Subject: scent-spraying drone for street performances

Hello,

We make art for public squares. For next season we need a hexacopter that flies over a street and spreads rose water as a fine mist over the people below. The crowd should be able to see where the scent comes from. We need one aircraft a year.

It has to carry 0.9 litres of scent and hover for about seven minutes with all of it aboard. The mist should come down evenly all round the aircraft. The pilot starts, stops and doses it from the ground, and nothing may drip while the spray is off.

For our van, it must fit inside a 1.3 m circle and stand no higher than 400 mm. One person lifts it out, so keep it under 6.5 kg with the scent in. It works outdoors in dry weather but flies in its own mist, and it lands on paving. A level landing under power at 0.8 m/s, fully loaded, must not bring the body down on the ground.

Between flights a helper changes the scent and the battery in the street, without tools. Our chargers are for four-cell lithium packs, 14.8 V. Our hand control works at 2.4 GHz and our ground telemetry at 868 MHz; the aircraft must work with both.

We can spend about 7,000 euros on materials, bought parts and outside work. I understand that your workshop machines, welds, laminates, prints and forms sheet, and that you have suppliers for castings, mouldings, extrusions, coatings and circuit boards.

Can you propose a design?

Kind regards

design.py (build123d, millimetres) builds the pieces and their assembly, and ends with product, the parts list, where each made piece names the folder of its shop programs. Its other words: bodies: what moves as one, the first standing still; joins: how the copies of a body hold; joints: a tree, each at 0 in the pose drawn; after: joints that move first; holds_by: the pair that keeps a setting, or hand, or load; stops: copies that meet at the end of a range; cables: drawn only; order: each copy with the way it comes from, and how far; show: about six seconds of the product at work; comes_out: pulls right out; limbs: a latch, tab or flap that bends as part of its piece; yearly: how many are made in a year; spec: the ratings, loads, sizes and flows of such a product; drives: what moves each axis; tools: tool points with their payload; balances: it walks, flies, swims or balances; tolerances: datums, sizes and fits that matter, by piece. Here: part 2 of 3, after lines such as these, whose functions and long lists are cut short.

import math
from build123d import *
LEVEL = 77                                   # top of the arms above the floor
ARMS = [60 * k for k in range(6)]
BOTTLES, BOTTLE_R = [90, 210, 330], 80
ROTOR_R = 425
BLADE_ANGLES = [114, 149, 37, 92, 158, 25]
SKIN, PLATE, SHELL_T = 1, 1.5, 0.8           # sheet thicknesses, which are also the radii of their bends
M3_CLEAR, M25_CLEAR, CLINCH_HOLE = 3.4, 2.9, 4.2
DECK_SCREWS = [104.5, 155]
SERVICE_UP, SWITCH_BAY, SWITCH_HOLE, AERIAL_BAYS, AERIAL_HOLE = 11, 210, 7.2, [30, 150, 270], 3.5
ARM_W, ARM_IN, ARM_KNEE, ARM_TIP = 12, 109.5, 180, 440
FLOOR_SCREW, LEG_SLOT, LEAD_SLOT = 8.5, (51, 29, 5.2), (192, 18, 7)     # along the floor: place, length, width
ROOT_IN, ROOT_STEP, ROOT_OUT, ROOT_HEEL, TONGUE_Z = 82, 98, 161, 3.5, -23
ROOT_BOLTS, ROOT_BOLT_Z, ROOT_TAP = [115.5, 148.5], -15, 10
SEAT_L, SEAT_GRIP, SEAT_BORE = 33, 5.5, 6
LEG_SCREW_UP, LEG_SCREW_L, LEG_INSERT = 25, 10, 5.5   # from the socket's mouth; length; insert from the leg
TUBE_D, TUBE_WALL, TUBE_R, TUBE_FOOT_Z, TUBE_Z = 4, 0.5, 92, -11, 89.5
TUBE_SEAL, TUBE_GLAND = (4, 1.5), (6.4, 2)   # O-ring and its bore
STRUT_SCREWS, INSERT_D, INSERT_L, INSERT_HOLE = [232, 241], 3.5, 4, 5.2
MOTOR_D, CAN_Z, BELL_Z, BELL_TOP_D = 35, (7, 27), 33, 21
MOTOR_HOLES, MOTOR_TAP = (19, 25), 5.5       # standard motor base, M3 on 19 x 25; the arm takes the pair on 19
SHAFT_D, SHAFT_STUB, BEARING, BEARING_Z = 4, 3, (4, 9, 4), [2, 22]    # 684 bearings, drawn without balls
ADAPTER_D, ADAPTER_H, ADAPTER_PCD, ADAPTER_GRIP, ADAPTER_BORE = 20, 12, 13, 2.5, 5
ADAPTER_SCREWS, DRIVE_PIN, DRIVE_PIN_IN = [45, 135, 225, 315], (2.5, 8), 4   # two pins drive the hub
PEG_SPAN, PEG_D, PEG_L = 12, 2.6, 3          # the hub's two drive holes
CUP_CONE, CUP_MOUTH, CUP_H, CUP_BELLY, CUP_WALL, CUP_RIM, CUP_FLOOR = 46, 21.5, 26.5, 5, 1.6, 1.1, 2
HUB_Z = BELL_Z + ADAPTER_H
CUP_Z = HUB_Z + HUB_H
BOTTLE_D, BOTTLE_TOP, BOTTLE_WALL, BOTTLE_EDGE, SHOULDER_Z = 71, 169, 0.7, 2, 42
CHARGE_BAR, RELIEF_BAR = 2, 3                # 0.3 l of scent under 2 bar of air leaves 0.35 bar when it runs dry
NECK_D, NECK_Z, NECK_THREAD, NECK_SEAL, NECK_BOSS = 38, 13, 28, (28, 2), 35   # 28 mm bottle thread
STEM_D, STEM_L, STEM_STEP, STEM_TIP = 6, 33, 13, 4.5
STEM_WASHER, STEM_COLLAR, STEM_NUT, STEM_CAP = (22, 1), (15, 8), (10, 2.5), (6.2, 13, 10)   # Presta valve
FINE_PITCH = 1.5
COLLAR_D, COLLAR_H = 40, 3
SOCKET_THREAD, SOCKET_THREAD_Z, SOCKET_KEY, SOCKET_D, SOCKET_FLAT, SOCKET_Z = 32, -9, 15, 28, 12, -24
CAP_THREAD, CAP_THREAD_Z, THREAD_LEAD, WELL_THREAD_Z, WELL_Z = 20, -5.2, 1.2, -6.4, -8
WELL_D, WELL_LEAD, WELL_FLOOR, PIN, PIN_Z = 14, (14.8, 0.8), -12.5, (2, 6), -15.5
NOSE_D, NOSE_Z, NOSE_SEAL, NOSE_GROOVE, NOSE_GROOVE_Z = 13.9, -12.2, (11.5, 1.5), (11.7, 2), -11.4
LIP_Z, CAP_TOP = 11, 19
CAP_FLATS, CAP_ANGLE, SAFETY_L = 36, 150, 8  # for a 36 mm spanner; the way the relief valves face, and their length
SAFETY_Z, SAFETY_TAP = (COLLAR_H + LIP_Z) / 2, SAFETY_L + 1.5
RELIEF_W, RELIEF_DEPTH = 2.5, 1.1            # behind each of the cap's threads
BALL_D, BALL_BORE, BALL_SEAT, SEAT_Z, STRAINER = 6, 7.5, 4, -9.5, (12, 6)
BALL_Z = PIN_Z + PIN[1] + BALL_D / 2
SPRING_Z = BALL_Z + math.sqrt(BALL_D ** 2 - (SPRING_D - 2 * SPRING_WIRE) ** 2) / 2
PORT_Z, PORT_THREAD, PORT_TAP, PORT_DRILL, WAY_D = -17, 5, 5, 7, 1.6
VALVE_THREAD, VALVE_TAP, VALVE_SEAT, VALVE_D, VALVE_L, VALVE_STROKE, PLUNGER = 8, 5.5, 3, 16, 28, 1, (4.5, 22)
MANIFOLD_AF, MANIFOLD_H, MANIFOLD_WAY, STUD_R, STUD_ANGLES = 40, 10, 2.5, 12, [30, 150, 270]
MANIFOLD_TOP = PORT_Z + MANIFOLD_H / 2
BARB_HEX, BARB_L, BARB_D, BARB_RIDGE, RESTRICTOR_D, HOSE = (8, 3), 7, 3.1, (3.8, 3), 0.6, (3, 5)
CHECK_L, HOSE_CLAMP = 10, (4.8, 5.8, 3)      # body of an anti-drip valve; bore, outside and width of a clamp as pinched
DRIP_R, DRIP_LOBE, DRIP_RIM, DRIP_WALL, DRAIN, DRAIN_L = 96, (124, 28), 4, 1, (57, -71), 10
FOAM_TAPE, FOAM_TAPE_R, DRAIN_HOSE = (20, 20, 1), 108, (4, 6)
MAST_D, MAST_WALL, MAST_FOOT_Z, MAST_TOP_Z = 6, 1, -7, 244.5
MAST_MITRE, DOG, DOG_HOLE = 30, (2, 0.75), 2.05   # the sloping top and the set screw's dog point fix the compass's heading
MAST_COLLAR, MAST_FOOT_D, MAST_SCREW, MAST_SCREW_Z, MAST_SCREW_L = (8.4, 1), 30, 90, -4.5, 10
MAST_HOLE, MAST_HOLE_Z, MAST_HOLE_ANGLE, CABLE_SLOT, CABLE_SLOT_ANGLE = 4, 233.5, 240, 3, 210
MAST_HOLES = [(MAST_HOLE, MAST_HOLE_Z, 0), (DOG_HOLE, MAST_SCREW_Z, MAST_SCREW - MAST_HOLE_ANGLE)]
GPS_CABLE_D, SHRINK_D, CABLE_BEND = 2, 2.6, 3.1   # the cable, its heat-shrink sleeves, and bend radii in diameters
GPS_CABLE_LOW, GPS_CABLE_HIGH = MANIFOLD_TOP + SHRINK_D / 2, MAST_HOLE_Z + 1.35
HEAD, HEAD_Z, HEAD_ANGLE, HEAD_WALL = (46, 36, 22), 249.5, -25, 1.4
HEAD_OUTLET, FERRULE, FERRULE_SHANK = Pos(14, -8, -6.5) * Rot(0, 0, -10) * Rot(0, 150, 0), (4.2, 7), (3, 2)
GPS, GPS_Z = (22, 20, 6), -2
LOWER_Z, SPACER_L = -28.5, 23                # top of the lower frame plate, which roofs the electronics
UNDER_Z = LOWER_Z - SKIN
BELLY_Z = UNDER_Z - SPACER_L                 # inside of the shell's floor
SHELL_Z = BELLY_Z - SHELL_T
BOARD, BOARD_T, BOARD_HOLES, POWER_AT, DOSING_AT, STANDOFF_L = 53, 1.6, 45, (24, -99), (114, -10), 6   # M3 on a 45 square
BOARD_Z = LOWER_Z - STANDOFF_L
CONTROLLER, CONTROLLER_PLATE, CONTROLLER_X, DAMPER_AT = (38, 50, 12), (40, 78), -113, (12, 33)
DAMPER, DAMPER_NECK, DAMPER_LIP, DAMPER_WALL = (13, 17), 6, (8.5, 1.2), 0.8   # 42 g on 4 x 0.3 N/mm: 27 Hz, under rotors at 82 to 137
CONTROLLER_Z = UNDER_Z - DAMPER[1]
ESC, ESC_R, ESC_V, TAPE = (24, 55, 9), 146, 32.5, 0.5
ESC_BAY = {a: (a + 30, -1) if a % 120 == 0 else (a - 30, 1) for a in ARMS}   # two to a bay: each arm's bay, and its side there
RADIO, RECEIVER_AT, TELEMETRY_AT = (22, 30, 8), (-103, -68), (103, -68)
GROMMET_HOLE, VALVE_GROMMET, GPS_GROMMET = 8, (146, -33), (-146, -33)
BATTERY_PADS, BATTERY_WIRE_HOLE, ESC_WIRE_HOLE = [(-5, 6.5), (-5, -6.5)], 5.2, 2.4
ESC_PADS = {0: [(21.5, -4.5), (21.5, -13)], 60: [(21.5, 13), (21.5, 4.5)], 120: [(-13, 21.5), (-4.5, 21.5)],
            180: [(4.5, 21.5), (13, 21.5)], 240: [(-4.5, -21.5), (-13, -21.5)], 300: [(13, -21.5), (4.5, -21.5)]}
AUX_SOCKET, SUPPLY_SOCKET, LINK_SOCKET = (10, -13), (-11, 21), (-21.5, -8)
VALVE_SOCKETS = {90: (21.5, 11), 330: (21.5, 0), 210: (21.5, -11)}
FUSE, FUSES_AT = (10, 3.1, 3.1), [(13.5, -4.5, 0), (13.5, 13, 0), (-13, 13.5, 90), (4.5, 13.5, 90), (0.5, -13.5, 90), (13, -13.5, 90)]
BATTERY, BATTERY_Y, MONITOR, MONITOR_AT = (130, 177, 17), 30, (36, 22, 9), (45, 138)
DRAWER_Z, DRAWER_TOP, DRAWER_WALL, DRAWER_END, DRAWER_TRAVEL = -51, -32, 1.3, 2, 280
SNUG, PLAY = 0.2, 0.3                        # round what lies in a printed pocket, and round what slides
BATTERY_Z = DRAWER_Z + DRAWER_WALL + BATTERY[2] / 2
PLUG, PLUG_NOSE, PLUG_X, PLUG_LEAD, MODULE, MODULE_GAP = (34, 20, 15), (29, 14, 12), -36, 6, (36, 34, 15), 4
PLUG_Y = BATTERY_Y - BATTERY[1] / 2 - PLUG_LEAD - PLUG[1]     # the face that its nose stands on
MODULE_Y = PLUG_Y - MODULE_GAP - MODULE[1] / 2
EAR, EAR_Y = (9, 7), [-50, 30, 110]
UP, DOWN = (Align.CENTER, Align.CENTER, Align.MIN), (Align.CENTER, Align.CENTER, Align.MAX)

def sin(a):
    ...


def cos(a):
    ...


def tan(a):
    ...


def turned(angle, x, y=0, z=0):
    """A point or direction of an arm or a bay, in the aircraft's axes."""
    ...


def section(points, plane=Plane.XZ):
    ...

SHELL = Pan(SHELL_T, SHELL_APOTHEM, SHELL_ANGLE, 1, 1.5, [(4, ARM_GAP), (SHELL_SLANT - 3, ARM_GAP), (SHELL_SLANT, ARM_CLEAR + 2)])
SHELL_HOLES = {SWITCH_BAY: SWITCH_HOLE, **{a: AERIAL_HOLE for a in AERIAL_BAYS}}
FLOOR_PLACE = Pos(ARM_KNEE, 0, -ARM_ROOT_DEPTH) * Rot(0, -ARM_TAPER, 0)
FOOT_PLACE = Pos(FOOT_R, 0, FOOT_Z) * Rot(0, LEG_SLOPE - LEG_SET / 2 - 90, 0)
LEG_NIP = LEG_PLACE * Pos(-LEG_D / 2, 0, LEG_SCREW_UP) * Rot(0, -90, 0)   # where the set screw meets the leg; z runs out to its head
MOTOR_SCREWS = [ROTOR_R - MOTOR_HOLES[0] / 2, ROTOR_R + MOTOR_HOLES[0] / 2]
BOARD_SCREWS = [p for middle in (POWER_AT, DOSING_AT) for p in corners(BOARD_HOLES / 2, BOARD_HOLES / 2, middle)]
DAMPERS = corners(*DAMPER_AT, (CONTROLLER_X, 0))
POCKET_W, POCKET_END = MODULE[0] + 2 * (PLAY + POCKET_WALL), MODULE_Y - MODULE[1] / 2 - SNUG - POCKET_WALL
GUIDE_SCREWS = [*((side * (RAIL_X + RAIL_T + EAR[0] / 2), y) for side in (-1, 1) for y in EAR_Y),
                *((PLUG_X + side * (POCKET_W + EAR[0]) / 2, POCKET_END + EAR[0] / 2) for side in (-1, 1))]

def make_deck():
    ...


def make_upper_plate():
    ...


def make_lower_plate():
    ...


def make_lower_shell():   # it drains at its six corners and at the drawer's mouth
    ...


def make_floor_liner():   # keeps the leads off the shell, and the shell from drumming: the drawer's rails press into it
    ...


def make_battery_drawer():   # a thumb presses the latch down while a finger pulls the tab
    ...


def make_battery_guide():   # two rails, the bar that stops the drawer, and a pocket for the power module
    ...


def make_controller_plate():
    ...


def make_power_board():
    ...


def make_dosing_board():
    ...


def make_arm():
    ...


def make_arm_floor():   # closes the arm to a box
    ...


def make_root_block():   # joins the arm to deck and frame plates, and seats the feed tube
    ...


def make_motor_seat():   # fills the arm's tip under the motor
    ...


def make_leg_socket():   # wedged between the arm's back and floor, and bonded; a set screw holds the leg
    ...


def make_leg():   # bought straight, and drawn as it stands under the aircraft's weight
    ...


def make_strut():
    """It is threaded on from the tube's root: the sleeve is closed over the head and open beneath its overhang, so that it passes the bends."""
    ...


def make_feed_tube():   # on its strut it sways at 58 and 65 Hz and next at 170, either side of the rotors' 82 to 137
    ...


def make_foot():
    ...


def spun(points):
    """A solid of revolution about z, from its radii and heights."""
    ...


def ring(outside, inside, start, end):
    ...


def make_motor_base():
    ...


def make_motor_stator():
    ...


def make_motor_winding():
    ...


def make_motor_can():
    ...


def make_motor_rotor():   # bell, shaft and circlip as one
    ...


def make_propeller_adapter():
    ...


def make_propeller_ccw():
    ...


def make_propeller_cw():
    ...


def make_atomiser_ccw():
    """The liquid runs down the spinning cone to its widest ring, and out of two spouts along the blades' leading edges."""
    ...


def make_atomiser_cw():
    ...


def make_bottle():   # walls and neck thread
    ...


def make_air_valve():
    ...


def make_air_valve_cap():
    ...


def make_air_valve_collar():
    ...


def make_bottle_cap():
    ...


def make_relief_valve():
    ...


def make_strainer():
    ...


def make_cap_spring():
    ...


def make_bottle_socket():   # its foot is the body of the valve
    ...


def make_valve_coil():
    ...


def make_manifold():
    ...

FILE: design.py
def barb(bore, body=BARB_HEX[1]):
    tip = body + BARB_L
    with BuildPart() as fitting:
        Cylinder(PORT_THREAD / 2, PORT_TAP - 1, align=DOWN)
        add(hexagon(BARB_HEX[0], 0, body))
        add(spun([(0, body), (BARB_D / 2, body), (BARB_D / 2, tip - BARB_RIDGE[1]), (BARB_RIDGE[0] / 2, tip - BARB_RIDGE[1]), (BARB_D / 2 - 0.2, tip), (0, tip)]))
        Hole(bore / 2, tip)
    return fitting.part


def make_anti_drip_valve():   # shuts each tube off against 1.5 m of head, so that none siphons in a tilt; drawn without its poppet
    return barb(WAY_D, CHECK_L)


def make_hose_clamp():
    bore, outside, width = HOSE_CLAMP
    with BuildPart() as clamp:
        Cylinder(outside / 2, width, align=UP)
        Box(outside / 2 + 2, 2.5, width, align=(Align.MIN, Align.CENTER, Align.MIN))
        Hole(bore / 2, width)
    return clamp.part


def make_drip_tray():
    def outline(inset, z):
        with BuildSketch(Plane.XY.offset(z)) as sketch:
            Circle(DRIP_R - inset)
            with PolarLocations(0, 3, BOTTLES[0]):
                RectangleRounded(DRIP_LOBE[0] - inset, DRIP_LOBE[1] - 2 * inset, 6 - inset, align=(Align.MIN, Align.CENTER))
        return sketch.sketch

    with BuildPart() as tray:
        extrude(outline(0, 0), DRIP_RIM)
        extrude(outline(DRIP_WALL, DRIP_WALL), DRIP_RIM, mode=Mode.SUBTRACT)
        with Locations(DRAIN):
            Cylinder(DRAIN_HOSE[0] / 2 + 0.3, DRAIN_L, align=DOWN)
            Hole(DRAIN_HOSE[0] / 2 - 0.6, DRAIN_L + 1)
    return tray.part


# ---------------------------------------------------------------- mast

def make_mast_foot():
    collar, top, bore = MAST_COLLAR[0] / 2, SKIN + MAST_COLLAR[1], MAST_D / 2 + 0.05
    with BuildPart() as foot:
        add(spun([(2, MANIFOLD_TOP), (MAST_FOOT_D / 2, MANIFOLD_TOP), (MAST_FOOT_D / 2, -PLATE), (collar, -PLATE), (collar, top - 0.3),
                  (collar - 0.3, top), (bore + 0.3, top), (bore, top - 0.3), (bore, MAST_FOOT_Z), (2, MAST_FOOT_Z)]))
        with PolarLocations(STUD_R, 3, STUD_ANGLES[0]):
            Hole(M3_CLEAR / 2, -MANIFOLD_TOP)
        with Locations(Rot(0, 0, CABLE_SLOT_ANGLE) * Pos(0, 0, MANIFOLD_TOP)):
            Box(MAST_FOOT_D, CABLE_SLOT, MAST_FOOT_Z - MANIFOLD_TOP, align=(Align.MIN, Align.CENTER, Align.MIN), mode=Mode.SUBTRACT)
        with Locations(Rot(0, 0, MAST_SCREW) * Pos(0, 0, MAST_SCREW_Z) * Rot(0, 90, 0)):
            Cylinder(1.5, MAST_FOOT_D, align=UP, mode=Mode.SUBTRACT)
    return foot.part


def mitred_rod(d):
    """A rod that hangs under the slope of the mast's top."""
    length, rise = MAST_TOP_Z - MAST_FOOT_Z, d * tan(MAST_MITRE)
    with BuildPart() as rod:
        Cylinder(d / 2, 2 * length)
        extrude(section([(-d, -rise), (d, rise), (d, 2 * length), (-d, 2 * length)]), d, both=True, mode=Mode.SUBTRACT)
    return rod.part


def make_mast():
    with BuildPart() as mast:
        with Locations((0, 0, MAST_TOP_Z)):
            add(mitred_rod(MAST_D))
            Hole(MAST_D / 2 - MAST_WALL, MAST_TOP_Z - MAST_FOOT_Z)
        for d, z, angle in MAST_HOLES:
            with Locations(Pos(0, 0, z) * Rot(0, 0, angle) * Rot(0, 90, 0)):
                Cylinder(d / 2, MAST_D, align=UP, mode=Mode.SUBTRACT)
    return mast.part


def cable_sleeve(reach):   # shrunk on the antenna's cable where it bends into the mast and out of it
    bend = CABLE_BEND * GPS_CABLE_D
    with BuildPart() as sleeve:
        with BuildLine(Plane.XZ) as path:
            FilletPolyline((0, bend + 4), (0, 0), (reach, 0), radius=bend)
        with BuildSketch(Plane.XY.offset(bend + 4)):
            Circle(SHRINK_D / 2)
            Circle(GPS_CABLE_D / 2, mode=Mode.SUBTRACT)
        sweep(path=path.wire())
    return sleeve.part


def head_half(way, wall):
    """The upper (way 1) or lower half of the antenna's oval head, less a wall."""
    def oval(angle):
        with BuildSketch(Plane.XY.offset(way * (HEAD[2] / 2 - wall) * sin(angle))) as sketch:
            Ellipse((HEAD[0] / 2 - wall) * cos(angle), (HEAD[1] / 2 - wall) * cos(angle))
        return sketch.sketch

    with BuildPart() as half:
        loft([oval(a) for a in range(0, 85, 12)])
    return half.part


def head_lip(play):
    with BuildSketch() as lip:
        Ellipse(HEAD[0] / 2 - HEAD_WALL - play, HEAD[1] / 2 - HEAD_WALL - play)
    return lip.sketch


def make_antenna_base():
    with BuildPart() as base:
        add(head_half(-1, 0))
        add(head_half(-1, HEAD_WALL + 1.2), mode=Mode.SUBTRACT)
        extrude(head_lip(0.35), 1.5)   # locates the dome
        extrude(head_lip(1.25), 1.5, mode=Mode.SUBTRACT)
        add(ring(MAST_D + 4, 0, 1.2 - HEAD[2] / 2, GPS_Z - 0.5))
        add(ring(16, 0, GPS_Z - 1.5, GPS_Z))
        with Locations(Pos(0, 0, MAST_TOP_Z - HEAD_Z) * Rot(0, 0, MAST_HOLE_ANGLE - HEAD_ANGLE)):
            add(mitred_rod(MAST_D + 0.2), mode=Mode.SUBTRACT)
        with Locations(HEAD_OUTLET):
            Cylinder(FERRULE[0] / 2 + 0.1, FERRULE[1], align=UP, mode=Mode.SUBTRACT)
            Hole(FERRULE_SHANK[0] / 2 + 0.05, 2 * FERRULE_SHANK[1])
    return base.part


def make_cable_ferrule():
    (d, high), (shank, deep), bore = FERRULE, FERRULE_SHANK, GPS_CABLE_D / 2
    return spun([(bore, -deep), (shank / 2, -deep), (shank / 2, 0), (d / 2, 0), (d / 2, high - 1.5), (shank / 2, high), (bore, high)])


def make_antenna_dome():
    with BuildPart() as dome:
        add(head_half(1, 0))
        add(head_half(1, HEAD_WALL), mode=Mode.SUBTRACT)
    return dome.part


# ---------------------------------------------------------------- standard parts

def hexagon(across, start, end, bore=0):
    with BuildPart() as part:
        with BuildSketch(Plane.XY.offset(start)):
            RegularPolygon(across / 2, 6, major_radius=False)
            if bore:
                Circle(bore / 2, mode=Mode.SUBTRACT)
        extrude(amount=end - start)
    return part.part


def cap_screw(d, length):   # ISO 4762
    head, key = {2.5: (4.5, 2), 3: (5.5, 2.5)}[d]
    with BuildPart() as screw:
        add(spun([(0, -length), (0.38 * d, -length), (d / 2, 0.12 * d - length), (d / 2, 0), (head / 2, 0), (head / 2, 0.9 * d), (head / 2 - 0.1 * d, d), (0, d)]))
        add(hexagon(key, 0.45 * d, d), mode=Mode.SUBTRACT)
    return screw.part


def button_screw(d, length):   # ISO 7380
    head, high, key = {2.5: (4.7, 1.4, 1.5), 3: (5.7, 1.65, 2)}[d]
    with BuildPart() as screw:
        add(spun([(0, -length), (0.38 * d, -length), (d / 2, 0.12 * d - length), (d / 2, 0), (head / 2, 0), (head / 2, 0.15 * high),
                  (0.46 * head, 0.4 * high), (0.23 * head, high), (0, high)]))
        add(hexagon(key, 0.4 * high, high), mode=Mode.SUBTRACT)
    return screw.part


def set_screw(d, length):   # ISO 4026
    with BuildPart() as screw:
        add(spun([(0, -length), (0.38 * d, -length), (d / 2, 0.12 * d - length), (d / 2, 0), (0, 0)]))
        add(hexagon(d / 2, -0.7 * d, 0), mode=Mode.SUBTRACT)
    return screw.part


def make_mast_screw():   # ISO 4028, M3
    with BuildPart() as screw:
        add(set_screw(3, MAST_SCREW_L - DOG[1]))
        add(ring(DOG[0], 0, -MAST_SCREW_L, DOG[1] - MAST_SCREW_L))
    return screw.part


def lock_nut(d, across, flats, high):   # ISO 10511
    with BuildPart() as nut:
        add(hexagon(across, 0, flats, d))
        add(ring(0.92 * across, d, flats, high))
    return nut.part


def dowel(d, length):   # ISO 2338
    return spun([(0, 0), (0.4 * d, 0), (d / 2, 0.1 * d), (d / 2, length - 0.1 * d), (0.4 * d, length), (0, length)])


def o_ring(bore, cord):
    with BuildPart() as seal:
        Torus((bore + cord) / 2, cord / 2)
    return seal.part


def case(size, corner=2):
    with BuildPart() as part:
        with BuildSketch():
            RectangleRounded(*size[:2], corner)
        extrude(amount=-size[2])
    return part.part


def make_lead_grommet():
    length, width = LEAD_SLOT[1:]
    with BuildPart() as grommet:
        for z, grow, high in ((-0.8, 2.2, 0.8), (0, 0, SKIN), (SKIN, 2.2, 0.8)):
            with BuildSketch(Plane.XY.offset(z)):
                SlotOverall(length + grow, width + grow)
                SlotOverall(length - 1.2, width - 1.2, mode=Mode.SUBTRACT)
            extrude(amount=high)
    return grommet.part


def grommet(d, sheet):
    hole = d / 2
    return spun([(hole - 1, -1), (hole + 1.3, -1), (hole + 1.3, 0), (hole, 0), (hole, sheet), (hole + 1.3, sheet), (hole + 1.3, sheet + 1), (hole - 1, sheet + 1)])


def make_spacer():
    with BuildPart() as spacer:
        add(hexagon(5.5, -SPACER_L, 0))
        Cylinder(1.5, 8, align=UP)
        with Locations((0, 0, -SPACER_L)):
            Hole(1.5, 8)
    return spacer.part


def make_damper():   # a thin hollow barrel, buttoned into a sheet at each end
    (d, high), (lip, thick) = DAMPER, DAMPER_LIP

    def barrel(wall):
        with BuildSketch(Plane.XZ) as sketch:
            with BuildLine():
                top, bottom = (lip / 2 - wall, -wall), (lip / 2 - wall, wall - high)
                Polyline(top, (0, top[1]), (0, bottom[1]), bottom)
                ThreePointArc(bottom, (d / 2 - wall, -high / 2), top)
            make_face()
        return sketch.sketch

    with BuildPart() as damper:
        revolve(barrel(0), Axis.Z)
        add(ring(DAMPER_NECK, 0, -high - SKIN, SKIN))
        for z in (SKIN, -high - SKIN - thick):
            add(ring(lip, 0, z, z + thick))
        revolve(barrel(DAMPER_WALL), Axis.Z, mode=Mode.SUBTRACT)
        add(ring(DAMPER_NECK - 2, 0, -2 * high, -high / 2), mode=Mode.SUBTRACT)
    return damper.part


def make_power_module():
    with BuildPart() as module:
        Box(*MODULE)
        with Locations((0, MODULE[1] / 2)):
            Box(PLUG_NOSE[0] + PLAY, PLUG_NOSE[1] - MODULE_GAP + 0.5, PLUG_NOSE[2] + PLAY, align=(Align.CENTER, Align.MAX, Align.CENTER), mode=Mode.SUBTRACT)
    return module.part


def make_battery_plug():   # its contacts aren't drawn
    with BuildPart() as plug:
        Box(*PLUG, align=(Align.CENTER, Align.MIN, Align.CENTER))
        Box(*PLUG_NOSE, align=(Align.CENTER, Align.MAX, Align.CENTER))
        chamfer(faces().sort_by(Axis.Y)[0].edges(), 1)
    return plug.part


def make_arming_switch():
    with BuildPart() as switch:
        add(spun([(0, -14), (4.75, -14), (4.75, -SHELL_T), (3.5, -SHELL_T), (3.5, 3), (2, 3), (2, 8), (0, 8)]))
        with Locations((0, 0, -14)):
            Box(6, 0.6, 5, align=DOWN)
    return switch.part


# ---------------------------------------------------------------- places

FRAME, FLIP, OUTWARD, INWARD = Pos(0, 0, LEVEL), Rot(180, 0, 0), Rot(0, 90, 0), Rot(0, -90, 0)
AT_ARM = [FRAME * Rot(0, 0, a) for a in ARMS]
AT_ESC = [FRAME * Rot(0, 0, bay) * Pos(ESC_R, side * ESC_V, UNDER_Z) for bay, side in ESC_BAY.values()]
AT_MOTOR = [p * Pos(ROTOR_R, 0) for p in AT_ARM]
AT_ROTOR = [p * Rot(0, 0, blade - a) for p, a, blade in zip(AT_MOTOR, ARMS, BLADE_ANGLES)]
AT_BOTTLE = [FRAME * Rot(0, 0, a) * Pos(BOTTLE_R, 0, SKIN) for a in BOTTLES]
AT_CAP = [p * Rot(0, 0, CAP_ANGLE - a) for p, a in zip(AT_BOTTLE, BOTTLES)]
AT_STEM = [p * Pos(0, 0, BOTTLE_TOP) for p in AT_BOTTLE]
AT_VALVE = [p * Pos(SOCKET_FLAT, 0, PORT_Z - SKIN) * OUTWARD for p in AT_BOTTLE]
AT_PORT = {a: FRAME * Rot(0, 0, a) * Pos(MANIFOLD_AF / 2, 0, PORT_Z) * OUTWARD for a in ARMS + BOTTLES}
AT_OUTLET = [p * Pos(-SOCKET_FLAT, 0, PORT_Z - SKIN) * INWARD for p in AT_BOTTLE]
AT_ROOT = [p * Pos(ROOT_IN, 0, PORT_Z) * INWARD for p in AT_ARM]
AT_SHELL = FRAME * Pos(0, 0, SHELL_Z)
AT_FACET = {bay: AT_SHELL * SHELL.on_facet(bay, SERVICE_UP) for bay in SHELL_HOLES}
AT_HEAD = FRAME * Pos(0, 0, HEAD_Z) * Rot(0, 0, HEAD_ANGLE)
HOSE_IN, CHECK_LONGER = BARB_HEX[1] + 0.5, CHECK_L - BARB_HEX[1]
FEED_HOSE_L = BOTTLE_R - SOCKET_FLAT - MANIFOLD_AF / 2 - 2 * HOSE_IN
ARM_HOSE_L = ROOT_IN - MANIFOLD_AF / 2 - 2 * HOSE_IN - CHECK_LONGER
HOSE_ENDS = [*(p for a, outlet in zip(BOTTLES, AT_OUTLET) for p in (AT_PORT[a], outlet)),
             *(p for a, root in zip(ARMS, AT_ROOT) for p in (AT_PORT[a], root * Pos(0, 0, CHECK_LONGER)))]
DRAIN_HOSE_L = LOWER_Z - SHELL_Z + 1


def at(x, y, z):
    return FRAME * Pos(x, y, z)


if __name__ == "__main__":
    arm, arm_floor, root_block, motor_seat = make_arm(), make_arm_floor(), make_root_block(), make_motor_seat()
    leg_socket, foot, strut, tube, lead_grommet = make_leg_socket(), make_foot(), make_strut(), make_feed_tube(), make_lead_grommet()
    leg, leg_screw = make_leg(), set_screw(2.5, LEG_SCREW_L)
    motor_base, stator, winding, can, rotor = make_motor_base(), make_motor_stator(), make_motor_winding(), make_motor_can(), make_motor_rotor()
    outer_race, inner_race = ring(BEARING[1], 5.7, 0, BEARING[2]), ring(5.6, BEARING[0], 0, BEARING[2])
    adapter, propeller_ccw, atomiser_ccw = make_propeller_adapter(), make_propeller_ccw(), make_atomiser_ccw()
    propeller_cw, atomiser_cw = make_propeller_cw(), make_atomiser_cw()
    cup_washer, propeller_nut = ring(12, 6.4, 0, 1.6), lock_nut(6, 10, 5.2, 7)
    bottle, air_valve, air_cap, collar = make_bottle(), make_air_valve(), make_air_valve_cap(), make_air_valve_collar()
    stem_washer, stem_nut = ring(STEM_WASHER[0], 6.4, 0, STEM_WASHER[1]), ring(STEM_NUT[0], STEM_D, 0, STEM_NUT[1])
    cap, strainer, spring, socket = make_bottle_cap(), make_strainer(), make_cap_spring(), make_bottle_socket()
    ball, pin, socket_nut = Sphere(BALL_D / 2), dowel(*PIN), hexagon(36, -5, 0, SOCKET_THREAD)
    neck_seal, nose_seal, tube_seal = o_ring(*NECK_SEAL), o_ring(*NOSE_SEAL), o_ring(*TUBE_SEAL)
    coil, plunger, relief_valve = make_valve_coil(), ring(PLUNGER[0], 0, 0, PLUNGER[1]), make_relief_valve()
    hose_barb, restrictor, anti_drip_valve, hose_clamp = barb(WAY_D), barb(RESTRICTOR_D), make_anti_drip_valve(), make_hose_clamp()
    feed_hose, arm_hose = ring(HOSE[1], HOSE[0], 0, FEED_HOSE_L), ring(HOSE[1], HOSE[0], 0, ARM_HOSE_L)
    m3x10, m3x18, m25x5, m25x6 = cap_screw(3, 10), cap_screw(3, 18), button_screw(2.5, 5), cap_screw(2.5, 6)
    button, long_button, drive_pin = button_screw(3, 6), button_screw(3, 8), dowel(*DRIVE_PIN)
    root_nut, stud_nut, stud = lock_nut(3, 5.5, 2.4, 4), hexagon(5.5, 0, 2.4, 3), ring(3, 0, 0, 25)
    insert, standoff = ring(INSERT_D, 2.5, -INSERT_L, 0), ring(CLINCH_HOLE, 3, 0, STANDOFF_L)
    spacer, damper, foam_tape = make_spacer(), make_damper(), case(FOAM_TAPE, 3)
    plate_grommet, shell_grommet = grommet(GROMMET_HOLE, SKIN), grommet(AERIAL_HOLE, SHELL_T)
    esc, esc_pad, radio, fuse = case(ESC), case((*ESC[:2], TAPE)), case(RADIO), case(FUSE, 0.5)

    assembly = Compound(children=[
        at(0, 0, SKIN) * make_deck(),  # Deck-1
        at(0, 0, -PLATE) * make_upper_plate(),  # Upper frame plate-1
        at(0, 0, UNDER_Z) * make_lower_plate(),  # Lower frame plate-1
        AT_SHELL * make_lower_shell(),  # Lower shell-1
        at(0, 0, BELLY_Z) * make_floor_liner(),  # Floor liner-1
        *[p * Pos(r, 0, SKIN) * m3x10 for p in AT_ARM for r in DECK_SCREWS],  # Deck screw, thread lock
        *[p * Pos(DECK_SCREWS[0], 0, UNDER_Z) * FLIP * long_button for p in AT_ARM],  # Frame screw, thread lock
        *[p * Pos(DECK_SCREWS[1], 0, UNDER_Z) * spacer for p in AT_ARM],  # Shell spacer
        *[p * Pos(DECK_SCREWS[1], 0, SHELL_Z) * FLIP * button for p in AT_ARM],  # Shell screw, thread lock

        *[p * arm for p in AT_ARM],  # Arm
        *[p * FLOOR_PLACE * arm_floor for p in AT_ARM],  # Arm floor
        *[p * FLOOR_PLACE * Pos(LEAD_SLOT[0], 0) * lead_grommet for p in AT_ARM],  # Lead grommet
        *[p * root_block for p in AT_ARM],  # Root block
        *[p * Pos(x, -ARM_W / 2, ROOT_BOLT_Z) * Rot(90, 0, 0) * m3x18 for p in AT_ARM for x in ROOT_BOLTS],  # Root bolt
        *[p * Pos(x, ARM_W / 2, ROOT_BOLT_Z) * Rot(-90, 0, 0) * root_nut for p in AT_ARM for x in ROOT_BOLTS],  # Root nut
        *[p * motor_seat for p in AT_ARM],  # Motor seat
        *[p * Pos(x, 0, -SEAT_GRIP) * FLIP * m3x10 for p in AT_ARM for x in MOTOR_SCREWS],  # Motor screw, thread lock
        *[p * leg_socket for p in AT_ARM],  # Leg socket
        *[p * LEG_NIP * Pos(0, 0, LEG_INSERT + INSERT_L) * insert for p in AT_ARM],  # Socket insert
        *[p * LEG_NIP * Pos(0, 0, LEG_SCREW_L) * leg_screw for p in AT_ARM],  # Socket screw, thread lock
        *[p * leg for p in AT_ARM],  # Leg
        *[p * FOOT_PLACE * foot for p in AT_ARM],  # Ball foot
        *[p * strut for p in AT_ARM],  # Strut
        *[p * Pos(x, 0) * FLIP * insert for p in AT_ARM for x in STRUT_SCREWS],  # Strut insert
        *[p * Pos(x, 0, -SKIN) * FLIP * m25x5 for p in AT_ARM for x in STRUT_SCREWS],  # Strut screw, thread lock
        *[p * tube for p in AT_ARM],  # Feed tube
        *[p * Pos(TUBE_R, 0, -PLATE - TUBE_GLAND[1] + TUBE_SEAL[1] / 2) * tube_seal for p in AT_ARM],  # Tube seal

        *[p * motor_base for p in AT_MOTOR],  # Motor base
        *[p * stator for p in AT_MOTOR],  # Motor stator
        *[p * winding for p in AT_MOTOR],  # Motor winding
        *[p * Pos(0, 0, z) * outer_race for p in AT_MOTOR for z in BEARING_Z],  # Motor bearing outer ring
        *[p * Pos(0, 0, z) * inner_race for p in AT_ROTOR for z in BEARING_Z],  # Motor bearing inner ring
        *[p * rotor for p in AT_ROTOR],  # Motor rotor
        *[p * can for p in AT_ROTOR],  # Motor magnet can
        *[p * Pos(0, 0, BELL_Z) * adapter for p in AT_ROTOR],  # Propeller adapter
        *[p * Pos(*turned(a, ADAPTER_PCD / 2, 0, BELL_Z + ADAPTER_GRIP)) * m25x6 for p in AT_ROTOR for a in ADAPTER_SCREWS],  # Adapter screw, thread lock
        *[p * Pos(0, y, HUB_Z - DRIVE_PIN_IN) * drive_pin for p in AT_ROTOR for y in (-PEG_SPAN / 2, PEG_SPAN / 2)],  # Drive pin
        *[p * Pos(0, 0, HUB_Z) * propeller_ccw for p in AT_ROTOR[::2]],  # Propeller CCW
        *[p * Pos(0, 0, HUB_Z) * propeller_cw for p in AT_ROTOR[1::2]],  # Propeller CW
        *[p * Pos(0, 0, CUP_Z) * atomiser_ccw for p in AT_ROTOR[::2]],  # Atomiser CCW
        *[p * Pos(0, 0, CUP_Z) * atomiser_cw for p in AT_ROTOR[1::2]],  # Atomiser CW
        *[p * Pos(0, 0, CUP_Z + CUP_FLOOR) * cup_washer for p in AT_ROTOR],  # Atomiser washer
        *[p * Pos(0, 0, CUP_Z + CUP_FLOOR + 1.6) * propeller_nut for p in AT_ROTOR],  # Propeller nut

        *[p * bottle for p in AT_BOTTLE],  # Bottle
        *[p * air_valve for p in AT_STEM],  # Air valve
        *[p * stem_washer for p in AT_STEM],  # Air valve washer
        *[p * Pos(0, 0, STEM_WASHER[1]) * collar for p in AT_STEM],  # Air valve collar
        *[p * Pos(0, 0, STEM_WASHER[1] + STEM_COLLAR[1]) * stem_nut for p in AT_STEM],  # Air valve nut
        *[p * Pos(0, 0, STEM_L - STEM_CAP[2]) * air_cap for p in AT_STEM],  # Air valve cap
        *[p * cap for p in AT_CAP],  # Bottle cap
        *[p * Pos(CAP_FLATS / 2, 0, SAFETY_Z) * OUTWARD * relief_valve for p in AT_CAP],  # Relief valve
        *[p * Pos(0, 0, NOSE_GROOVE_Z + NOSE_GROOVE[1] / 2) * nose_seal for p in AT_BOTTLE],  # Socket seal
        *[p * Pos(0, 0, LIP_Z + 0.375 * NECK_SEAL[1]) * neck_seal for p in AT_BOTTLE],  # Neck seal
        *[p * Pos(0, 0, BALL_Z) * ball for p in AT_BOTTLE],  # Cap ball
        *[p * Pos(0, 0, SPRING_Z) * spring for p in AT_BOTTLE],  # Cap spring
        *[p * Pos(0, 0, CAP_TOP) * strainer for p in AT_BOTTLE],  # Strainer
        *[p * socket for p in AT_BOTTLE],  # Bottle socket
        *[p * Pos(0, 0, PIN_Z) * pin for p in AT_BOTTLE],  # Socket pin
        *[p * Pos(0, 0, -SKIN - PLATE) * socket_nut for p in AT_BOTTLE],  # Socket nut
        *[p * coil for p in AT_VALVE],  # Valve coil
        *[p * Pos(0, 0, VALVE_SEAT - SOCKET_FLAT) * plunger for p in AT_VALVE],  # Valve plunger
        *[p * hose_barb for p in AT_OUTLET],  # Socket barb
        at(0, 0, PORT_Z) * make_manifold(),  # Manifold-1
        *[AT_PORT[a] * hose_barb for a in BOTTLES],  # Inlet barb
        *[AT_PORT[a] * restrictor for a in ARMS],  # Restrictor
        *[p * anti_drip_valve for p in AT_ROOT],  # Anti-drip valve
        *[AT_PORT[a] * Pos(0, 0, HOSE_IN) * feed_hose for a in BOTTLES],  # Feed hose
        *[AT_PORT[a] * Pos(0, 0, HOSE_IN) * arm_hose for a in ARMS],  # Arm hose
        *[p * Pos(0, 0, HOSE_IN + 0.3) * hose_clamp for p in HOSE_ENDS],  # Hose clamp
        *[at(*turned(a, STUD_R)) * FLIP * stud for a in STUD_ANGLES],  # Manifold stud
        *[at(*turned(a, STUD_R, 0, MANIFOLD_TOP - MANIFOLD_H)) * FLIP * stud_nut for a in STUD_ANGLES],  # Manifold nut, thread lock
        *[FRAME * Rot(0, 0, a) * Pos(FOAM_TAPE_R, 0, LOWER_Z) * FLIP * foam_tape for a in BOTTLES],  # Foam tape
        at(0, 0, LOWER_Z + FOAM_TAPE[2]) * make_drip_tray(),  # Drip tray-1
        at(*DRAIN, LOWER_Z) * FLIP * ring(*DRAIN_HOSE[::-1], 0, DRAIN_HOSE_L),  # Drain hose-1

        FRAME * make_mast_foot(),  # Mast foot-1
        FRAME * Rot(0, 0, MAST_SCREW) * Pos(MAST_D / 2 + MAST_SCREW_L - DOG[1], 0, MAST_SCREW_Z) * OUTWARD * make_mast_screw(),  # Mast screw, thread lock-1
        FRAME * Rot(0, 0, MAST_HOLE_ANGLE) * make_mast(),  # Mast-1
        at(0, 0, GPS_CABLE_LOW) * Rot(0, 0, CABLE_SLOT_ANGLE) * cable_sleeve(MAST_FOOT_D / 2 + 2),  # Lower cable sleeve-1
        at(0, 0, GPS_CABLE_HIGH) * Rot(0, 0, MAST_HOLE_ANGLE) * FLIP * cable_sleeve(MAST_D + 0.5),  # Upper cable sleeve-1
        AT_HEAD * make_antenna_base(),  # Antenna base-1
        AT_HEAD * HEAD_OUTLET * make_cable_ferrule(),  # Cable ferrule-1
        AT_HEAD * Pos(0, 0, GPS_Z) * FLIP * case(GPS),  # GPS and compass-1
        AT_HEAD * make_antenna_dome(),  # Antenna dome-1

        FRAME * make_battery_guide(),  # Battery guide-1

        *[at(x, y, UNDER_Z - EAR[1]) * FLIP * long_button for x, y in GUIDE_SCREWS],  # Guide screw, thread lock
        at(PLUG_X, MODULE_Y, BATTERY_Z) * make_power_module(),  # Power module-1
        at(PLUG_X, MODULE_Y, BATTERY_Z - MODULE[2] / 2) * foam_tape,  # Module tape-1
        FRAME * make_battery_drawer(),  # Battery drawer-1
        at(0, BATTERY_Y, BATTERY_Z + BATTERY[2] / 2) * case(BATTERY, 3),  # Battery-1
        at(PLUG_X, PLUG_Y, BATTERY_Z) * make_battery_plug(),  # Battery plug-1
        at(*MONITOR_AT, DRAWER_Z + DRAWER_WALL) * FLIP * case(MONITOR),  # Cell monitor-1

        *[at(x, y, LOWER_Z) * FLIP * standoff for x, y in BOARD_SCREWS + GUIDE_SCREWS],  # Standoff
        at(*POWER_AT, BOARD_Z) * FLIP * make_power_board(),  # Power board-1
        *[at(POWER_AT[0] + x, POWER_AT[1] + y, BOARD_Z) * Rot(0, 0, turn) * FLIP * fuse for x, y, turn in FUSES_AT],  # Rotor fuse
        at(*DOSING_AT, BOARD_Z) * FLIP * make_dosing_board(),  # Dosing board-1
        *[at(x, y, BOARD_Z - BOARD_T) * FLIP * button for x, y in BOARD_SCREWS],  # Board screw, thread lock
        *[at(x, y, UNDER_Z) * damper for x, y in DAMPERS],  # Damper
        at(CONTROLLER_X, 0, CONTROLLER_Z - SKIN) * make_controller_plate(),  # Controller plate-1
        at(CONTROLLER_X, 0, CONTROLLER_Z) * FLIP * case(CONTROLLER, 3),  # Flight controller-1
        *[p * esc_pad for p in AT_ESC],  # Thermal pad
        *[p * Pos(0, 0, -TAPE) * esc for p in AT_ESC],  # Speed controller
        at(*RECEIVER_AT, UNDER_Z) * radio,  # Radio receiver-1
        at(*TELEMETRY_AT, UNDER_Z) * radio,  # Telemetry radio-1
        *[at(x, y, UNDER_Z) * plate_grommet for x, y in (VALVE_GROMMET, GPS_GROMMET, DRAIN)],  # Plate grommet
        *[AT_FACET[bay] * shell_grommet for bay in AERIAL_BAYS],  # Aerial grommet
        AT_FACET[SWITCH_BAY] * FLIP * make_arming_switch(),  # Arming switch-1
        AT_FACET[SWITCH_BAY] * FLIP * hexagon(10, 0, 2, 7),  # Switch nut-1
    ])


def made(name, material, finish, **more):
    return {name: {"folder": name.lower().replace(" ", "_"), "material": material, "finish": finish, **more}}


def bought(name, what, finish=None, material=None, grams=None, **more):
    given = {"bought": what, "finish": finish, "material": material, "grams": grams, **more}
    return {name: {key: value for key, value in given.items() if value}}


def thread(male, d, pitch, start, end, x=0, y=0):
    return {"male": male, "d": d, "pitch": pitch, "from": [x, y, start], "to": [x, y, end]}


SHEET, BAR, TUBE, BRIGHT, BLACK = "aluminium 5052-H32", "aluminium 6061-T6", "aluminium 6063-T6", "aluminium", "black plastic"
STAINLESS, FKM, RUBBER = "stainless steel 304", "rubber FKM", "black rubber"
MOTOR = "brushless outrunner motor 3533, 700 rpm/V, 14.8 V 400 W, 12 slots 14 poles, sensorless, stainless ball bearings"
VALVE = "cartridge solenoid valve, normally closed by its own spring, 12 V 4 W, M8x1, FKM seal"
PIECES = {
    **made("Deck", SHEET, BRIGHT), **made("Upper frame plate", SHEET, BRIGHT), **made("Lower frame plate", SHEET, BRIGHT),
    **made("Lower shell", SHEET, BRIGHT), **made("Battery drawer", "PA12", BLACK), **made("Battery guide", "PA12", BLACK),
    **made("Controller plate", SHEET, BRIGHT), **made("Arm", TUBE, BRIGHT), **made("Arm floor", SHEET, BRIGHT),
    **made("Root block", BAR, BRIGHT), **made("Motor seat", BAR, BRIGHT),
    **made("Propeller adapter", BAR, BRIGHT), **made("Mast foot", BAR, BRIGHT), **made("Mast", BAR, BRIGHT),
    **made("Feed tube", TUBE, BRIGHT),
    **made("Leg socket", "PA12", BLACK), **made("Strut", "PA12", BLACK), **made("Drip tray", "PA12", "white plastic"),
    **made("Atomiser CCW", "PA12", BLACK), **made("Atomiser CW", "PA12", BLACK),
    **made("Antenna base", "PA12", BLACK), **made("Antenna dome", "PA12", BLACK),
    **made("Bottle socket", BAR, BRIGHT, threads=[thread(False, CAP_THREAD, FINE_PITCH, COLLAR_H, WELL_THREAD_Z)]),
    **made("Bottle cap", BAR, BRIGHT, threads=[thread(True, CAP_THREAD, FINE_PITCH, CAP_THREAD_Z, COLLAR_H - RELIEF_W)]),
    **made("Air valve collar", "acetal (POM)", BLACK), **made("Manifold", BAR, BRIGHT),
    **made("Cap spring", STAINLESS, "stainless steel"), **made("Floor liner", "foam", "dark grey foam"),
    **made("Power board", "FR4", "black plastic"), **made("Dosing board", "FR4", "green plastic"),

    **bought("Motor base", MOTOR, "dark grey paint", BAR, 13, threads=[
        thread(False, 3, 0.5, 0, MOTOR_TAP, *turned(a, d / 2)[:2]) for d, way in zip(MOTOR_HOLES, (0, 90)) for a in (way, way + 180)]),
    **bought("Motor stator", MOTOR, "steel", "electrical steel M270-35A", 26), **bought("Motor winding", MOTOR, "copper", "copper", 17),
    **bought("Motor bearing outer ring", MOTOR, "stainless steel", "stainless steel 420", 0.7),
    **bought("Motor bearing inner ring", MOTOR, "stainless steel", "stainless steel 420", 0.3),
    **bought("Motor magnet can", MOTOR, "#b9bdbb paint", "mild steel S235", 30),
    **bought("Motor rotor", MOTOR, "chrome", BAR, 10, threads=[
        thread(False, 2.5, 0.45, BELL_Z, BELL_Z - 5, *turned(a, ADAPTER_PCD / 2)[:2]) for a in ADAPTER_SCREWS]),
    **bought("Propeller CCW", "two-blade propeller 300 x 127, right hand, bore 6, two drive holes 3 on 12", "#26272b plastic", "PA6-GF30", 17),
    **bought("Propeller CW", "two-blade propeller 300 x 127, left hand, bore 6, two drive holes 3 on 12", "#26272b plastic", "PA6-GF30", 17),
    **bought("Leg", "pultruded carbon fibre rod 4 x 220", BLACK, "carbon fibre", 4.3),
    **bought("Ball foot", "sponge rubber ball foot 30, blind hole 4", RUBBER, "rubber EPDM", 5),
    **bought("Bottle", "aluminium pressure bottle 0.55 l, 6 bar, neck M28x1.5, valve hole 6.5", BRIGHT, "aluminium 3003-H14", 110,
             threads=[thread(False, NECK_THREAD, FINE_PITCH, LIP_Z + 1.5, CAP_TOP)]),
    **bought("Relief valve", f"miniature cartridge relief valve M5, opens at {RELIEF_BAR} bar, FKM seat, set with thread sealant", "stainless steel", STAINLESS, 0.9,
             threads=[thread(True, PORT_THREAD, 0.8, 0, -SAFETY_L)]),
    **bought("Air valve", "Presta tubeless tyre valve with FKM foot", "nickel", "brass C360", 5, threads=[
        thread(True, STEM_D, 0.8, 0, STEM_STEP), thread(True, STEM_TIP, 0.8, STEM_STEP + 1, STEM_L)]),
    **bought("Air valve nut", "Presta knurled rim nut", "nickel", "brass C360", 1, threads=[thread(False, STEM_D, 0.8, 0, STEM_NUT[1])]),
    **bought("Air valve cap", "Presta valve cap", BLACK, "PP", 0.3, threads=[thread(False, STEM_TIP, 0.8, 0, STEM_CAP[2])]),
    **bought("Air valve washer", "aluminium washer 6.4 x 22 x 1", BRIGHT, SHEET, 1),
    **bought("Strainer", "screw-in strainer M12x1, stainless mesh 0.1", "white plastic", "acetal (POM)", 1.5, threads=[thread(True, STRAINER[0], 1, 0, -STRAINER[1])]),
    **bought("Socket nut", "aluminium lock nut M32x1.5, set with thread lock", BRIGHT, BAR, 4.5, threads=[thread(False, SOCKET_THREAD, FINE_PITCH, 0, -5)]),
    **bought("Valve coil", VALVE, BLACK, STAINLESS, 20, threads=[thread(True, VALVE_THREAD, 1, 0, 1 - VALVE_TAP)]),
    **bought("Valve plunger", VALVE, "stainless steel", "stainless steel 430", 2.5),
    **{k: v for name in ("Socket barb", "Inlet barb") for k, v in bought(
        name, "hose barb M5 for 3 mm bore, with bonded FKM seal", "stainless steel", STAINLESS, 1.9, threads=[thread(True, PORT_THREAD, 0.8, 0, 1 - PORT_TAP)]).items()},
    **bought("Restrictor", "restrictor hose barb M5, orifice 0.6, with bonded FKM seal", "stainless steel", STAINLESS, 2.1, threads=[thread(True, PORT_THREAD, 0.8, 0, 1 - PORT_TAP)]),
    **bought("Anti-drip valve", "check valve M5 with barb for 3 mm bore, opens at 0.15 bar, FKM seat and bonded seal", "stainless steel", STAINLESS, 4,
             threads=[thread(True, PORT_THREAD, 0.8, 0, 1 - PORT_TAP)]),
    **bought("Hose clamp", "one-ear hose clamp 5 x 3", "stainless steel", STAINLESS, 0.3),
    **bought("Feed hose", "FKM hose 3 x 5, short", RUBBER, FKM, 1, flexible=True, tube=HOSE[1]),
    **bought("Arm hose", "FKM hose 3 x 5", RUBBER, FKM, 1.3, flexible=True, tube=HOSE[1]),
    **bought("Drain hose", "silicone hose 4 x 6", "clear", "silicone", 0.5, flexible=True),
    **bought("Tube seal", "ORING 4x1.5", material=FKM), **bought("Socket seal", "ORING 11.5x1.5", material=FKM), **bought("Neck seal", "ORING 28x2", material=FKM),
    **bought("Cap ball", "BALL 6", "stainless steel", "stainless steel 316"), **bought("Socket pin", "ISO2338 2x6", "stainless steel", STAINLESS),
    **bought("Drive pin", "ISO2338 2.5x8", "stainless steel", STAINLESS),
    **bought("Lower cable sleeve", "heat-shrink cable sleeve 2 x 25", RUBBER, "rubber EPDM", 0.1, flexible=True),
    **bought("Upper cable sleeve", "heat-shrink cable sleeve 2 x 14", RUBBER, "rubber EPDM", 0.1, flexible=True),
    **bought("Lead grommet", "oval rubber grommet 18 x 7 for 1 mm sheet", RUBBER, "rubber EPDM", 0.2),
    **bought("Plate grommet", "rubber grommet 8 for 1 mm sheet", RUBBER, "rubber EPDM", 0.2),
    **bought("Aerial grommet", "rubber grommet 3.5 for 0.8 mm sheet", RUBBER, "rubber EPDM", 0.1),
    **bought("Cable ferrule", "crimp-on strain relief ferrule for 2 mm cable", "nickel", "brass C360", 0.6),
    **bought("Mast screw, thread lock", "dog-point set screw ISO 4028 M3x10", "stainless steel", STAINLESS, 0.4, threads=[thread(True, 3, 0.5, 0, DOG[1] - MAST_SCREW_L)]),
    **bought("Shell spacer", f"aluminium hexagon spacer M3 x {SPACER_L}, male and female, set with thread lock", BRIGHT, BAR, 1.7, threads=[
        thread(True, 3, 0.5, 0, 8), thread(False, 3, 0.5, -SPACER_L, 8 - SPACER_L)]),
    **bought("Damper", "hollow silicone damping ball 13 x 17, 30 Shore A, 0.3 N/mm", "dark grey rubber", "silicone", 0.8),
    **bought("Battery", "flat lithium-polymer flight battery 14.8 V 10 Ah 25C, with balance lead", "#23384f plastic", grams=900),
    **bought("Cell monitor", "charge protection and balancer for four lithium cells, with thermistor, charging socket and low-cell buzzer", BLACK, grams=10),
    **bought("Battery plug", "blind-mate anti-spark battery plug, 180 A, 300 A peak", BLACK, "PA6", 26),
    **bought("Power module", "power module with blind-mate battery socket 180 A, 300 A peak, current sensor 250 A, output 5.3 V 3 A", BLACK, grams=42),
    **bought("Speed controller", "brushless motor driver (ESC) 40 A, 2 to 6 cells, with 3.5 mm bullet sockets", BLACK, grams=22),
    **bought("Rotor fuse", "surface-mounted circuit board fuse 40 A, 10 x 3.1 x 3.1", "white plastic", grams=0.3),
    **{k: v for name in ("Foam tape", "Module tape") for k, v in bought(name, "double-sided acrylic foam tape square 20 x 20 x 1", "dark grey foam", "foam", 0.3).items()},
    **bought("Thermal pad", "self-adhesive thermal pad 0.5", "light grey plastic", "silicone", 1),
    **bought("Flight controller", "flight controller with gyroscopes, accelerometers and barometer, 5 V 2 W", "light grey plastic", grams=30),
    **bought("GPS and compass", "GPS receiver with patch antenna and compass, 5 V", "#b08d57 plastic", grams=6),
    **bought("Radio receiver", "2.4 GHz nine-channel radio receiver with two diversity aerials on coaxial leads, 5 V", BLACK, grams=7),
    **bought("Telemetry radio", "868 MHz telemetry radio with a whip aerial on a coaxial lead, 5 V", BLACK, grams=8),
    **bought("Arming switch", "sealed push-button safety switch with lamp, M7x0.75, 5 V", BLACK, grams=3, threads=[thread(True, 7, 0.75, -SHELL_T, 3)]),
    **bought("Switch nut", "panel nut M7x0.75", "stainless steel", STAINLESS, 0.7, threads=[thread(False, 7, 0.75, 0, 2)]),
    **{k: v for what, names in {
        "ISO4762 M3x10": ["Deck screw, thread lock", "Motor screw, thread lock"], "ISO4762 M3x18": ["Root bolt"],
        "ISO4026 M2.5x10": ["Socket screw, thread lock"], "ISO7380 M2.5x5": ["Strut screw, thread lock"], "ISO4762 M2.5x6": ["Adapter screw, thread lock"],
        "ISO7380 M3x8": ["Frame screw, thread lock", "Guide screw, thread lock"], "ISO7380 M3x6": ["Shell screw, thread lock", "Board screw, thread lock"],
        "ISO10511 M3": ["Root nut"], "ISO7040 M6": ["Propeller nut"], "ISO4032 M3": ["Manifold nut, thread lock"],
        "STUD M3x25": ["Manifold stud"], "STANDOFF M3x6": ["Standoff"],
    }.items() for name in names for k, v in bought(name, what, "stainless steel", STAINLESS).items()},
    **bought("Socket insert", "INSERT M2.5x4"), **bought("Strut insert", "INSERT M2.5x4"), **bought("Atomiser washer", "ISO7089 M6", "stainless steel", STAINLESS),
}



def cable(d, finish, *way, body="frame"):
    """A cable along straight runs, bent at each corner to a little over three diameters."""
    way = [Vector(p) + Vector(0, 0, LEVEL) for p in way]
    runs = [(b - a).normalized() for a, b in zip(way, way[1:])]
    through = [(way[0], runs[0])]
    for corner, before, after in zip(way[1:], runs, runs[1:]):
        back = CABLE_BEND * d * tan(before.get_angle(after) / 2)
        through += [(corner - before * back, before), (corner + after * back, after)]
    through.append((way[-1], runs[-1]))
    return {"d": d, "finish": finish, "through": [[body, [round(v, 2) for v in p], [round(v, 3) for v in run]] for p, run in through]}


def along(angle, *points):
    return [turned(angle, *p) for p in points]


def place(location):
    return tuple(location.position - Vector(0, 0, LEVEL))


RED, YELLOW, GREY, BROWN = "#8c1c14 rubber", "#7a5a1e rubber", "dark grey rubber", "#4a2018 rubber"
ESC_Z, ESC_UNDER, PARTS_Z, RADIO_Z = UNDER_Z - TAPE - ESC[2] / 2, UNDER_Z - TAPE - ESC[2], BOARD_Z - BOARD_T, UNDER_Z - RADIO[2] / 2
ESC_POLES, ESC_SIGNAL = [(ESC_R + 7, 24), (ESC_R, 24)], (ESC_R - 6, 11)
POWER_Z, POWER_PITCH, SIGNAL_Z, SIGNAL_PITCH, CONTROL_Z, OVER_HOSES = -49, 3.3, -45, 2, -40, -10
LOOM_X, LOOM_Y, MAIN_D = 75, 129, 9.5        # the main leads are 8.5, and 9.5 with their second sleeve
LOOM = [(180, LOOM_X), (210, 116), (270, LOOM_Y), (330, 116), (360, LOOM_X)]   # round the drawer, in front of the power module: direction and distance of each run


def loom(out):
    """The loom's four corners from left to right, so far outside its innermost lane."""
    return [turned(a, u + out, (w + out - (u + out) * cos(b - a)) / sin(b - a))[:2] for (a, u), (b, w) in zip(LOOM, LOOM[1:])]


def level(z, *points):
    return [(x, y, z) for x, y in points]


def on_esc(arm, u, v, z=0):
    bay, side = ESC_BAY[arm]
    return turned(bay, u, side * v, z)


def into_board(middle, pad, z):
    x, y = middle[0] + pad[0], middle[1] + pad[1]
    return [(x, y, z), (x, y, PARTS_Z)]


def from_controller(y, out):
    return level(SIGNAL_Z, (CONTROLLER_X + CONTROLLER[0] / 2, y), (-LOOM_X - out, y))


def southward(lane, count):
    """Out of the flight controller, and past so many corners of the loom."""
    out = lane * SIGNAL_PITCH
    return [*from_controller(-4 * lane, out), *level(SIGNAL_Z, *loom(out)[:count])]


def phase_lead(arm, y, step, spread, finish):
    """Out of the motor's base, round the arm, in at its grommet and along it to the speed controller."""
    z, end = -5.3 - step, ESC_V + ESC[1] / 2
    plug = ESC_R + (9 if step else 2 if y * ESC_BAY[arm][1] < 0 else -5)
    return cable(2.4, finish, *along(arm, (ROTOR_R - 12 + spread, -10 - 0.6 * spread, 3.5), (ROTOR_R - 17 + spread, -19 - 0.6 * spread, 1),
                                     (ROTOR_R - 18 + 0.8 * spread, -16 + 0.8 * spread, -17 - step), (384 - step / 4, y, -20 - step), (358 - step / 4, y, z),
                                     (168 + step, y, z), (168 + step, y, ESC_Z)),
                 on_esc(arm, plug, end + 8, ESC_Z), on_esc(arm, plug, end, ESC_Z))


def supply_lead(arm, pole):
    """From the power board, flat on the floor's liner, and up into the speed controller."""
    start, (x, y, _) = into_board(POWER_AT, ESC_PADS[arm][pole], POWER_Z), on_esc(arm, *ESC_POLES[pole])
    out, (pad_x, pad_y, _) = POWER_PITCH * (pole + 2 * (arm % 180 == 0)), start[0]
    beside = PLUG_X + POCKET_W / 2 + 5 + out
    right = [(LOOM_X + out, pad_y), (LOOM_X + out, y)]
    left = [(beside, POWER_AT[1] - out), (beside, -LOOM_Y - out), *loom(out)[1::-1], (-LOOM_X - out, y)]
    way = {0: right, 60: right, 120: left, 180: left, 240: [(pad_x - 8, y)], 300: []}[arm]
    return cable(3, (RED, RUBBER)[pole], *start[::-1], *level(POWER_Z, *way, (x, y)), (x, y, ESC_UNDER))


def pulse_lead(arm, lane):
    (x, y, _), out = on_esc(arm, *ESC_SIGNAL), lane * SIGNAL_PITCH
    way = {0: [*southward(lane, 4), (LOOM_X + out, y, SIGNAL_Z)], 120: [*from_controller(10 + 4 * lane, out), (-LOOM_X - out, y, SIGNAL_Z)],
           240: [*southward(lane, 2), (x - 14, -LOOM_Y - out, SIGNAL_Z)]}[arm - arm % 120]
    return cable(1.8, GREY, *way, (x, y, SIGNAL_Z), (x, y, ESC_UNDER))


def valve_lead(bay, side, seat, z, *passes):
    """Round the end of its coil, over the hoses to the grommet, and under the plate to the dosing board."""
    end, (x, y) = BOTTLE_R + SOCKET_FLAT + VALVE_L, (g + d for g, d in zip(VALVE_GROMMET, turned(seat, 1.4)))
    return cable(2.2, BROWN, *along(bay, (end, 0, PORT_Z), (end + 10, 0, PORT_Z), (end + 10, side * 24, PORT_Z)),
                 *passes, (x, y, passes[-1][2] if passes else PORT_Z), (x, y, z), *into_board(DOSING_AT, VALVE_SOCKETS[bay], z))


def aerial(bay, out, *way, tip=()):
    """Its lead passes between two speed controllers, and it stands square off the facet."""
    hole = lambda depth: place(AT_FACET[bay] * Pos(0, 0, depth))
    return cable(1.4, RUBBER, *way, hole(10), hole(-out), *tip)


def main_leads(pole):
    """Short and straight: from the pack to its plug, and from the power module to the board, where the bared end turns into its hole."""
    x, (pad, _), finish = PLUG_X + 14 * pole - 7, into_board(POWER_AT, BATTERY_PADS[pole], PARTS_Z - MAIN_D / 2), (RED, RUBBER)[pole]
    return [cable(MAIN_D, finish, (x, BATTERY_Y - BATTERY[1] / 2, BATTERY_Z), (x, PLUG_Y + PLUG[1], BATTERY_Z), body="battery"),
            cable(MAIN_D, finish, (PLUG_X + MODULE[0] / 2, MODULE_Y + 7 - 11 * pole, BATTERY_Z), pad)]


COAX_X, COAX_TURN = 84, ESC_R - 40
# Rails:
#   14.8 V (13.2 to 16.8) from the battery: 53 A in hover with the scent aboard, 162 A at full thrust, 198 A while all rotors speed up.
#       6 AWG leads in a second sleeve, plug and socket for 180 A and 300 A peak, power module, power board with six 40 A fuses.
#       Six speed controllers of 40 A, 9 A each in hover, 27 A at full thrust and 33 A while a rotor speeds up, on 14 AWG pairs;
#       each drives its motor by three 16 AWG phase leads with thin 200 C insulation.
#   5.3 V 3 A from the power module: flight controller, and through it receiver, telemetry radio, GPS and compass.
#   14.8 V fused at 2 A from the power board to the dosing board, which pulses it down to 12 V 0.33 A at each valve and makes 3.3 V for its own controller.
# Signals: the flight controller has a pulse lead to each speed controller, serial leads at 3.3 V to GPS, radios and dosing board, and the arming switch.
# The main circuit has no fuse or cut-out, which would stop all rotors in the air: each speed controller has its own fuse and limits its current, and the flight
# controller lands on low volts. The cell monitor guards the pack on charge, by its balance lead and a thermistor, and sounds for a weak or hot cell.
# Plugs on signal and phase leads and the loom's ties aren't drawn, and a lead of several cores is drawn as one
# Stop: disarming, or the kill switch on the hand control, ends all six pulses and the dosing; the valves shut without current.
# Pulling the drawer out by 10 parts the plug and takes all power off, by hand, with the aircraft on its feet.
CABLES = [
    *(phase_lead(a, *lead) for a in ARMS for lead in ((-1.3, 0, -2.6, RUBBER), (0, 2.4, 0, YELLOW), (1.3, 0, 2.6, BROWN))),
    *(supply_lead(a, pole) for a in ARMS for pole in (0, 1)),
    *main_leads(0), *main_leads(1),
    *(cable(d, finish, *level(DRAWER_Z + 7, (MONITOR_AT[0] + x, BATTERY_Y + BATTERY[1] / 2), (MONITOR_AT[0] + x, MONITOR_AT[1] - MONITOR[1] / 2)), body="battery")
      for d, finish, x in ((3, GREY, -5), (1.2, YELLOW, 5))),
    *(pulse_lead(a, lane) for a, lane in ((60, 0), (0, 1), (300, 4), (240, 5), (120, 0), (180, 1))),
    cable(2.2, BROWN, *southward(-1.1, 0), *level(SIGNAL_Z, (1.1 * SIGNAL_PITCH - LOOM_X, MODULE_Y + 8), (PLUG_X - MODULE[0] / 2, MODULE_Y + 8))),
    cable(1.8, GREY, *southward(2, 4), (LOOM_X + 2 * SIGNAL_PITCH, -40, SIGNAL_Z), *into_board(DOSING_AT, LINK_SOCKET, SIGNAL_Z - 1)),
    cable(1.8, GREY, *southward(3, 4), (*TELEMETRY_AT, SIGNAL_Z), (*TELEMETRY_AT, UNDER_Z - RADIO[2])),
    cable(2.4, BROWN, *into_board(POWER_AT, AUX_SOCKET, POWER_Z)[::-1], *level(POWER_Z, (52, -122), (DOSING_AT[0] + SUPPLY_SOCKET[0], -122)),
          *into_board(DOSING_AT, SUPPLY_SOCKET, POWER_Z)),
    valve_lead(90, -1, 60, -47, turned(90, 50, -26, OVER_HOSES + 3), turned(330, 50, 26, OVER_HOSES + 3)),
    valve_lead(210, 1, 180, -44.7, turned(210, 50, 26, OVER_HOSES), turned(330, 46, 24, OVER_HOSES)), valve_lead(330, 1, 300, -49.3),
    cable(GPS_CABLE_D, RUBBER, *(place(AT_HEAD * HEAD_OUTLET * Pos(0, 0, z)) for z in (-6, 14)), (11, -16, 213),
          turned(MAST_HOLE_ANGLE, 14.5, 0, GPS_CABLE_HIGH), (0, 0, GPS_CABLE_HIGH), (0, 0, GPS_CABLE_LOW),
          *along(CABLE_SLOT_ANGLE, (24, 0, GPS_CABLE_LOW), (55, -26, GPS_CABLE_LOW)), (*GPS_GROMMET, GPS_CABLE_LOW),
          *level(CONTROL_Z, GPS_GROMMET, (GPS_GROMMET[0], -15), (CONTROLLER_X - CONTROLLER[0] / 2, -15))),
    cable(2, GREY, *level(RADIO_Z - 2.5, (CONTROLLER_X + 2, -CONTROLLER[1] / 2), (CONTROLLER_X + 2, RECEIVER_AT[1] + RADIO[1] / 2))),
    cable(1.6, RED, *level(CONTROL_Z, (CONTROLLER_X - 2, -CONTROLLER[1] / 2), (CONTROLLER_X - 2, -44)),
          *(place(AT_FACET[SWITCH_BAY] * Pos(0, v, 17)) for v in (-12, -0.3))),
    # Quarter waves outside the metal, on three sides of the body: 31 for each of the receiver's two, and 86 for the telemetry's whip
    aerial(150, 32, *level(RADIO_Z, (RECEIVER_AT[0] + RADIO[0] / 2, RECEIVER_AT[1]), (-COAX_X, RECEIVER_AT[1]), (-COAX_X, 30)), turned(150, COAX_TURN, 0, RADIO_Z)),
    aerial(270, 32, *level(RADIO_Z, (RECEIVER_AT[0], RECEIVER_AT[1] - RADIO[1] / 2), (RECEIVER_AT[0], -90), (-66, -LOOM_Y), (0, -LOOM_Y))),
    aerial(30, 15, *level(RADIO_Z, (TELEMETRY_AT[0] - RADIO[0] / 2, TELEMETRY_AT[1]), (COAX_X, TELEMETRY_AT[1]), (COAX_X, 30)), turned(30, COAX_TURN, 0, RADIO_Z),
           tip=[turned(30, 240, 32, SHELL_Z)]),
]
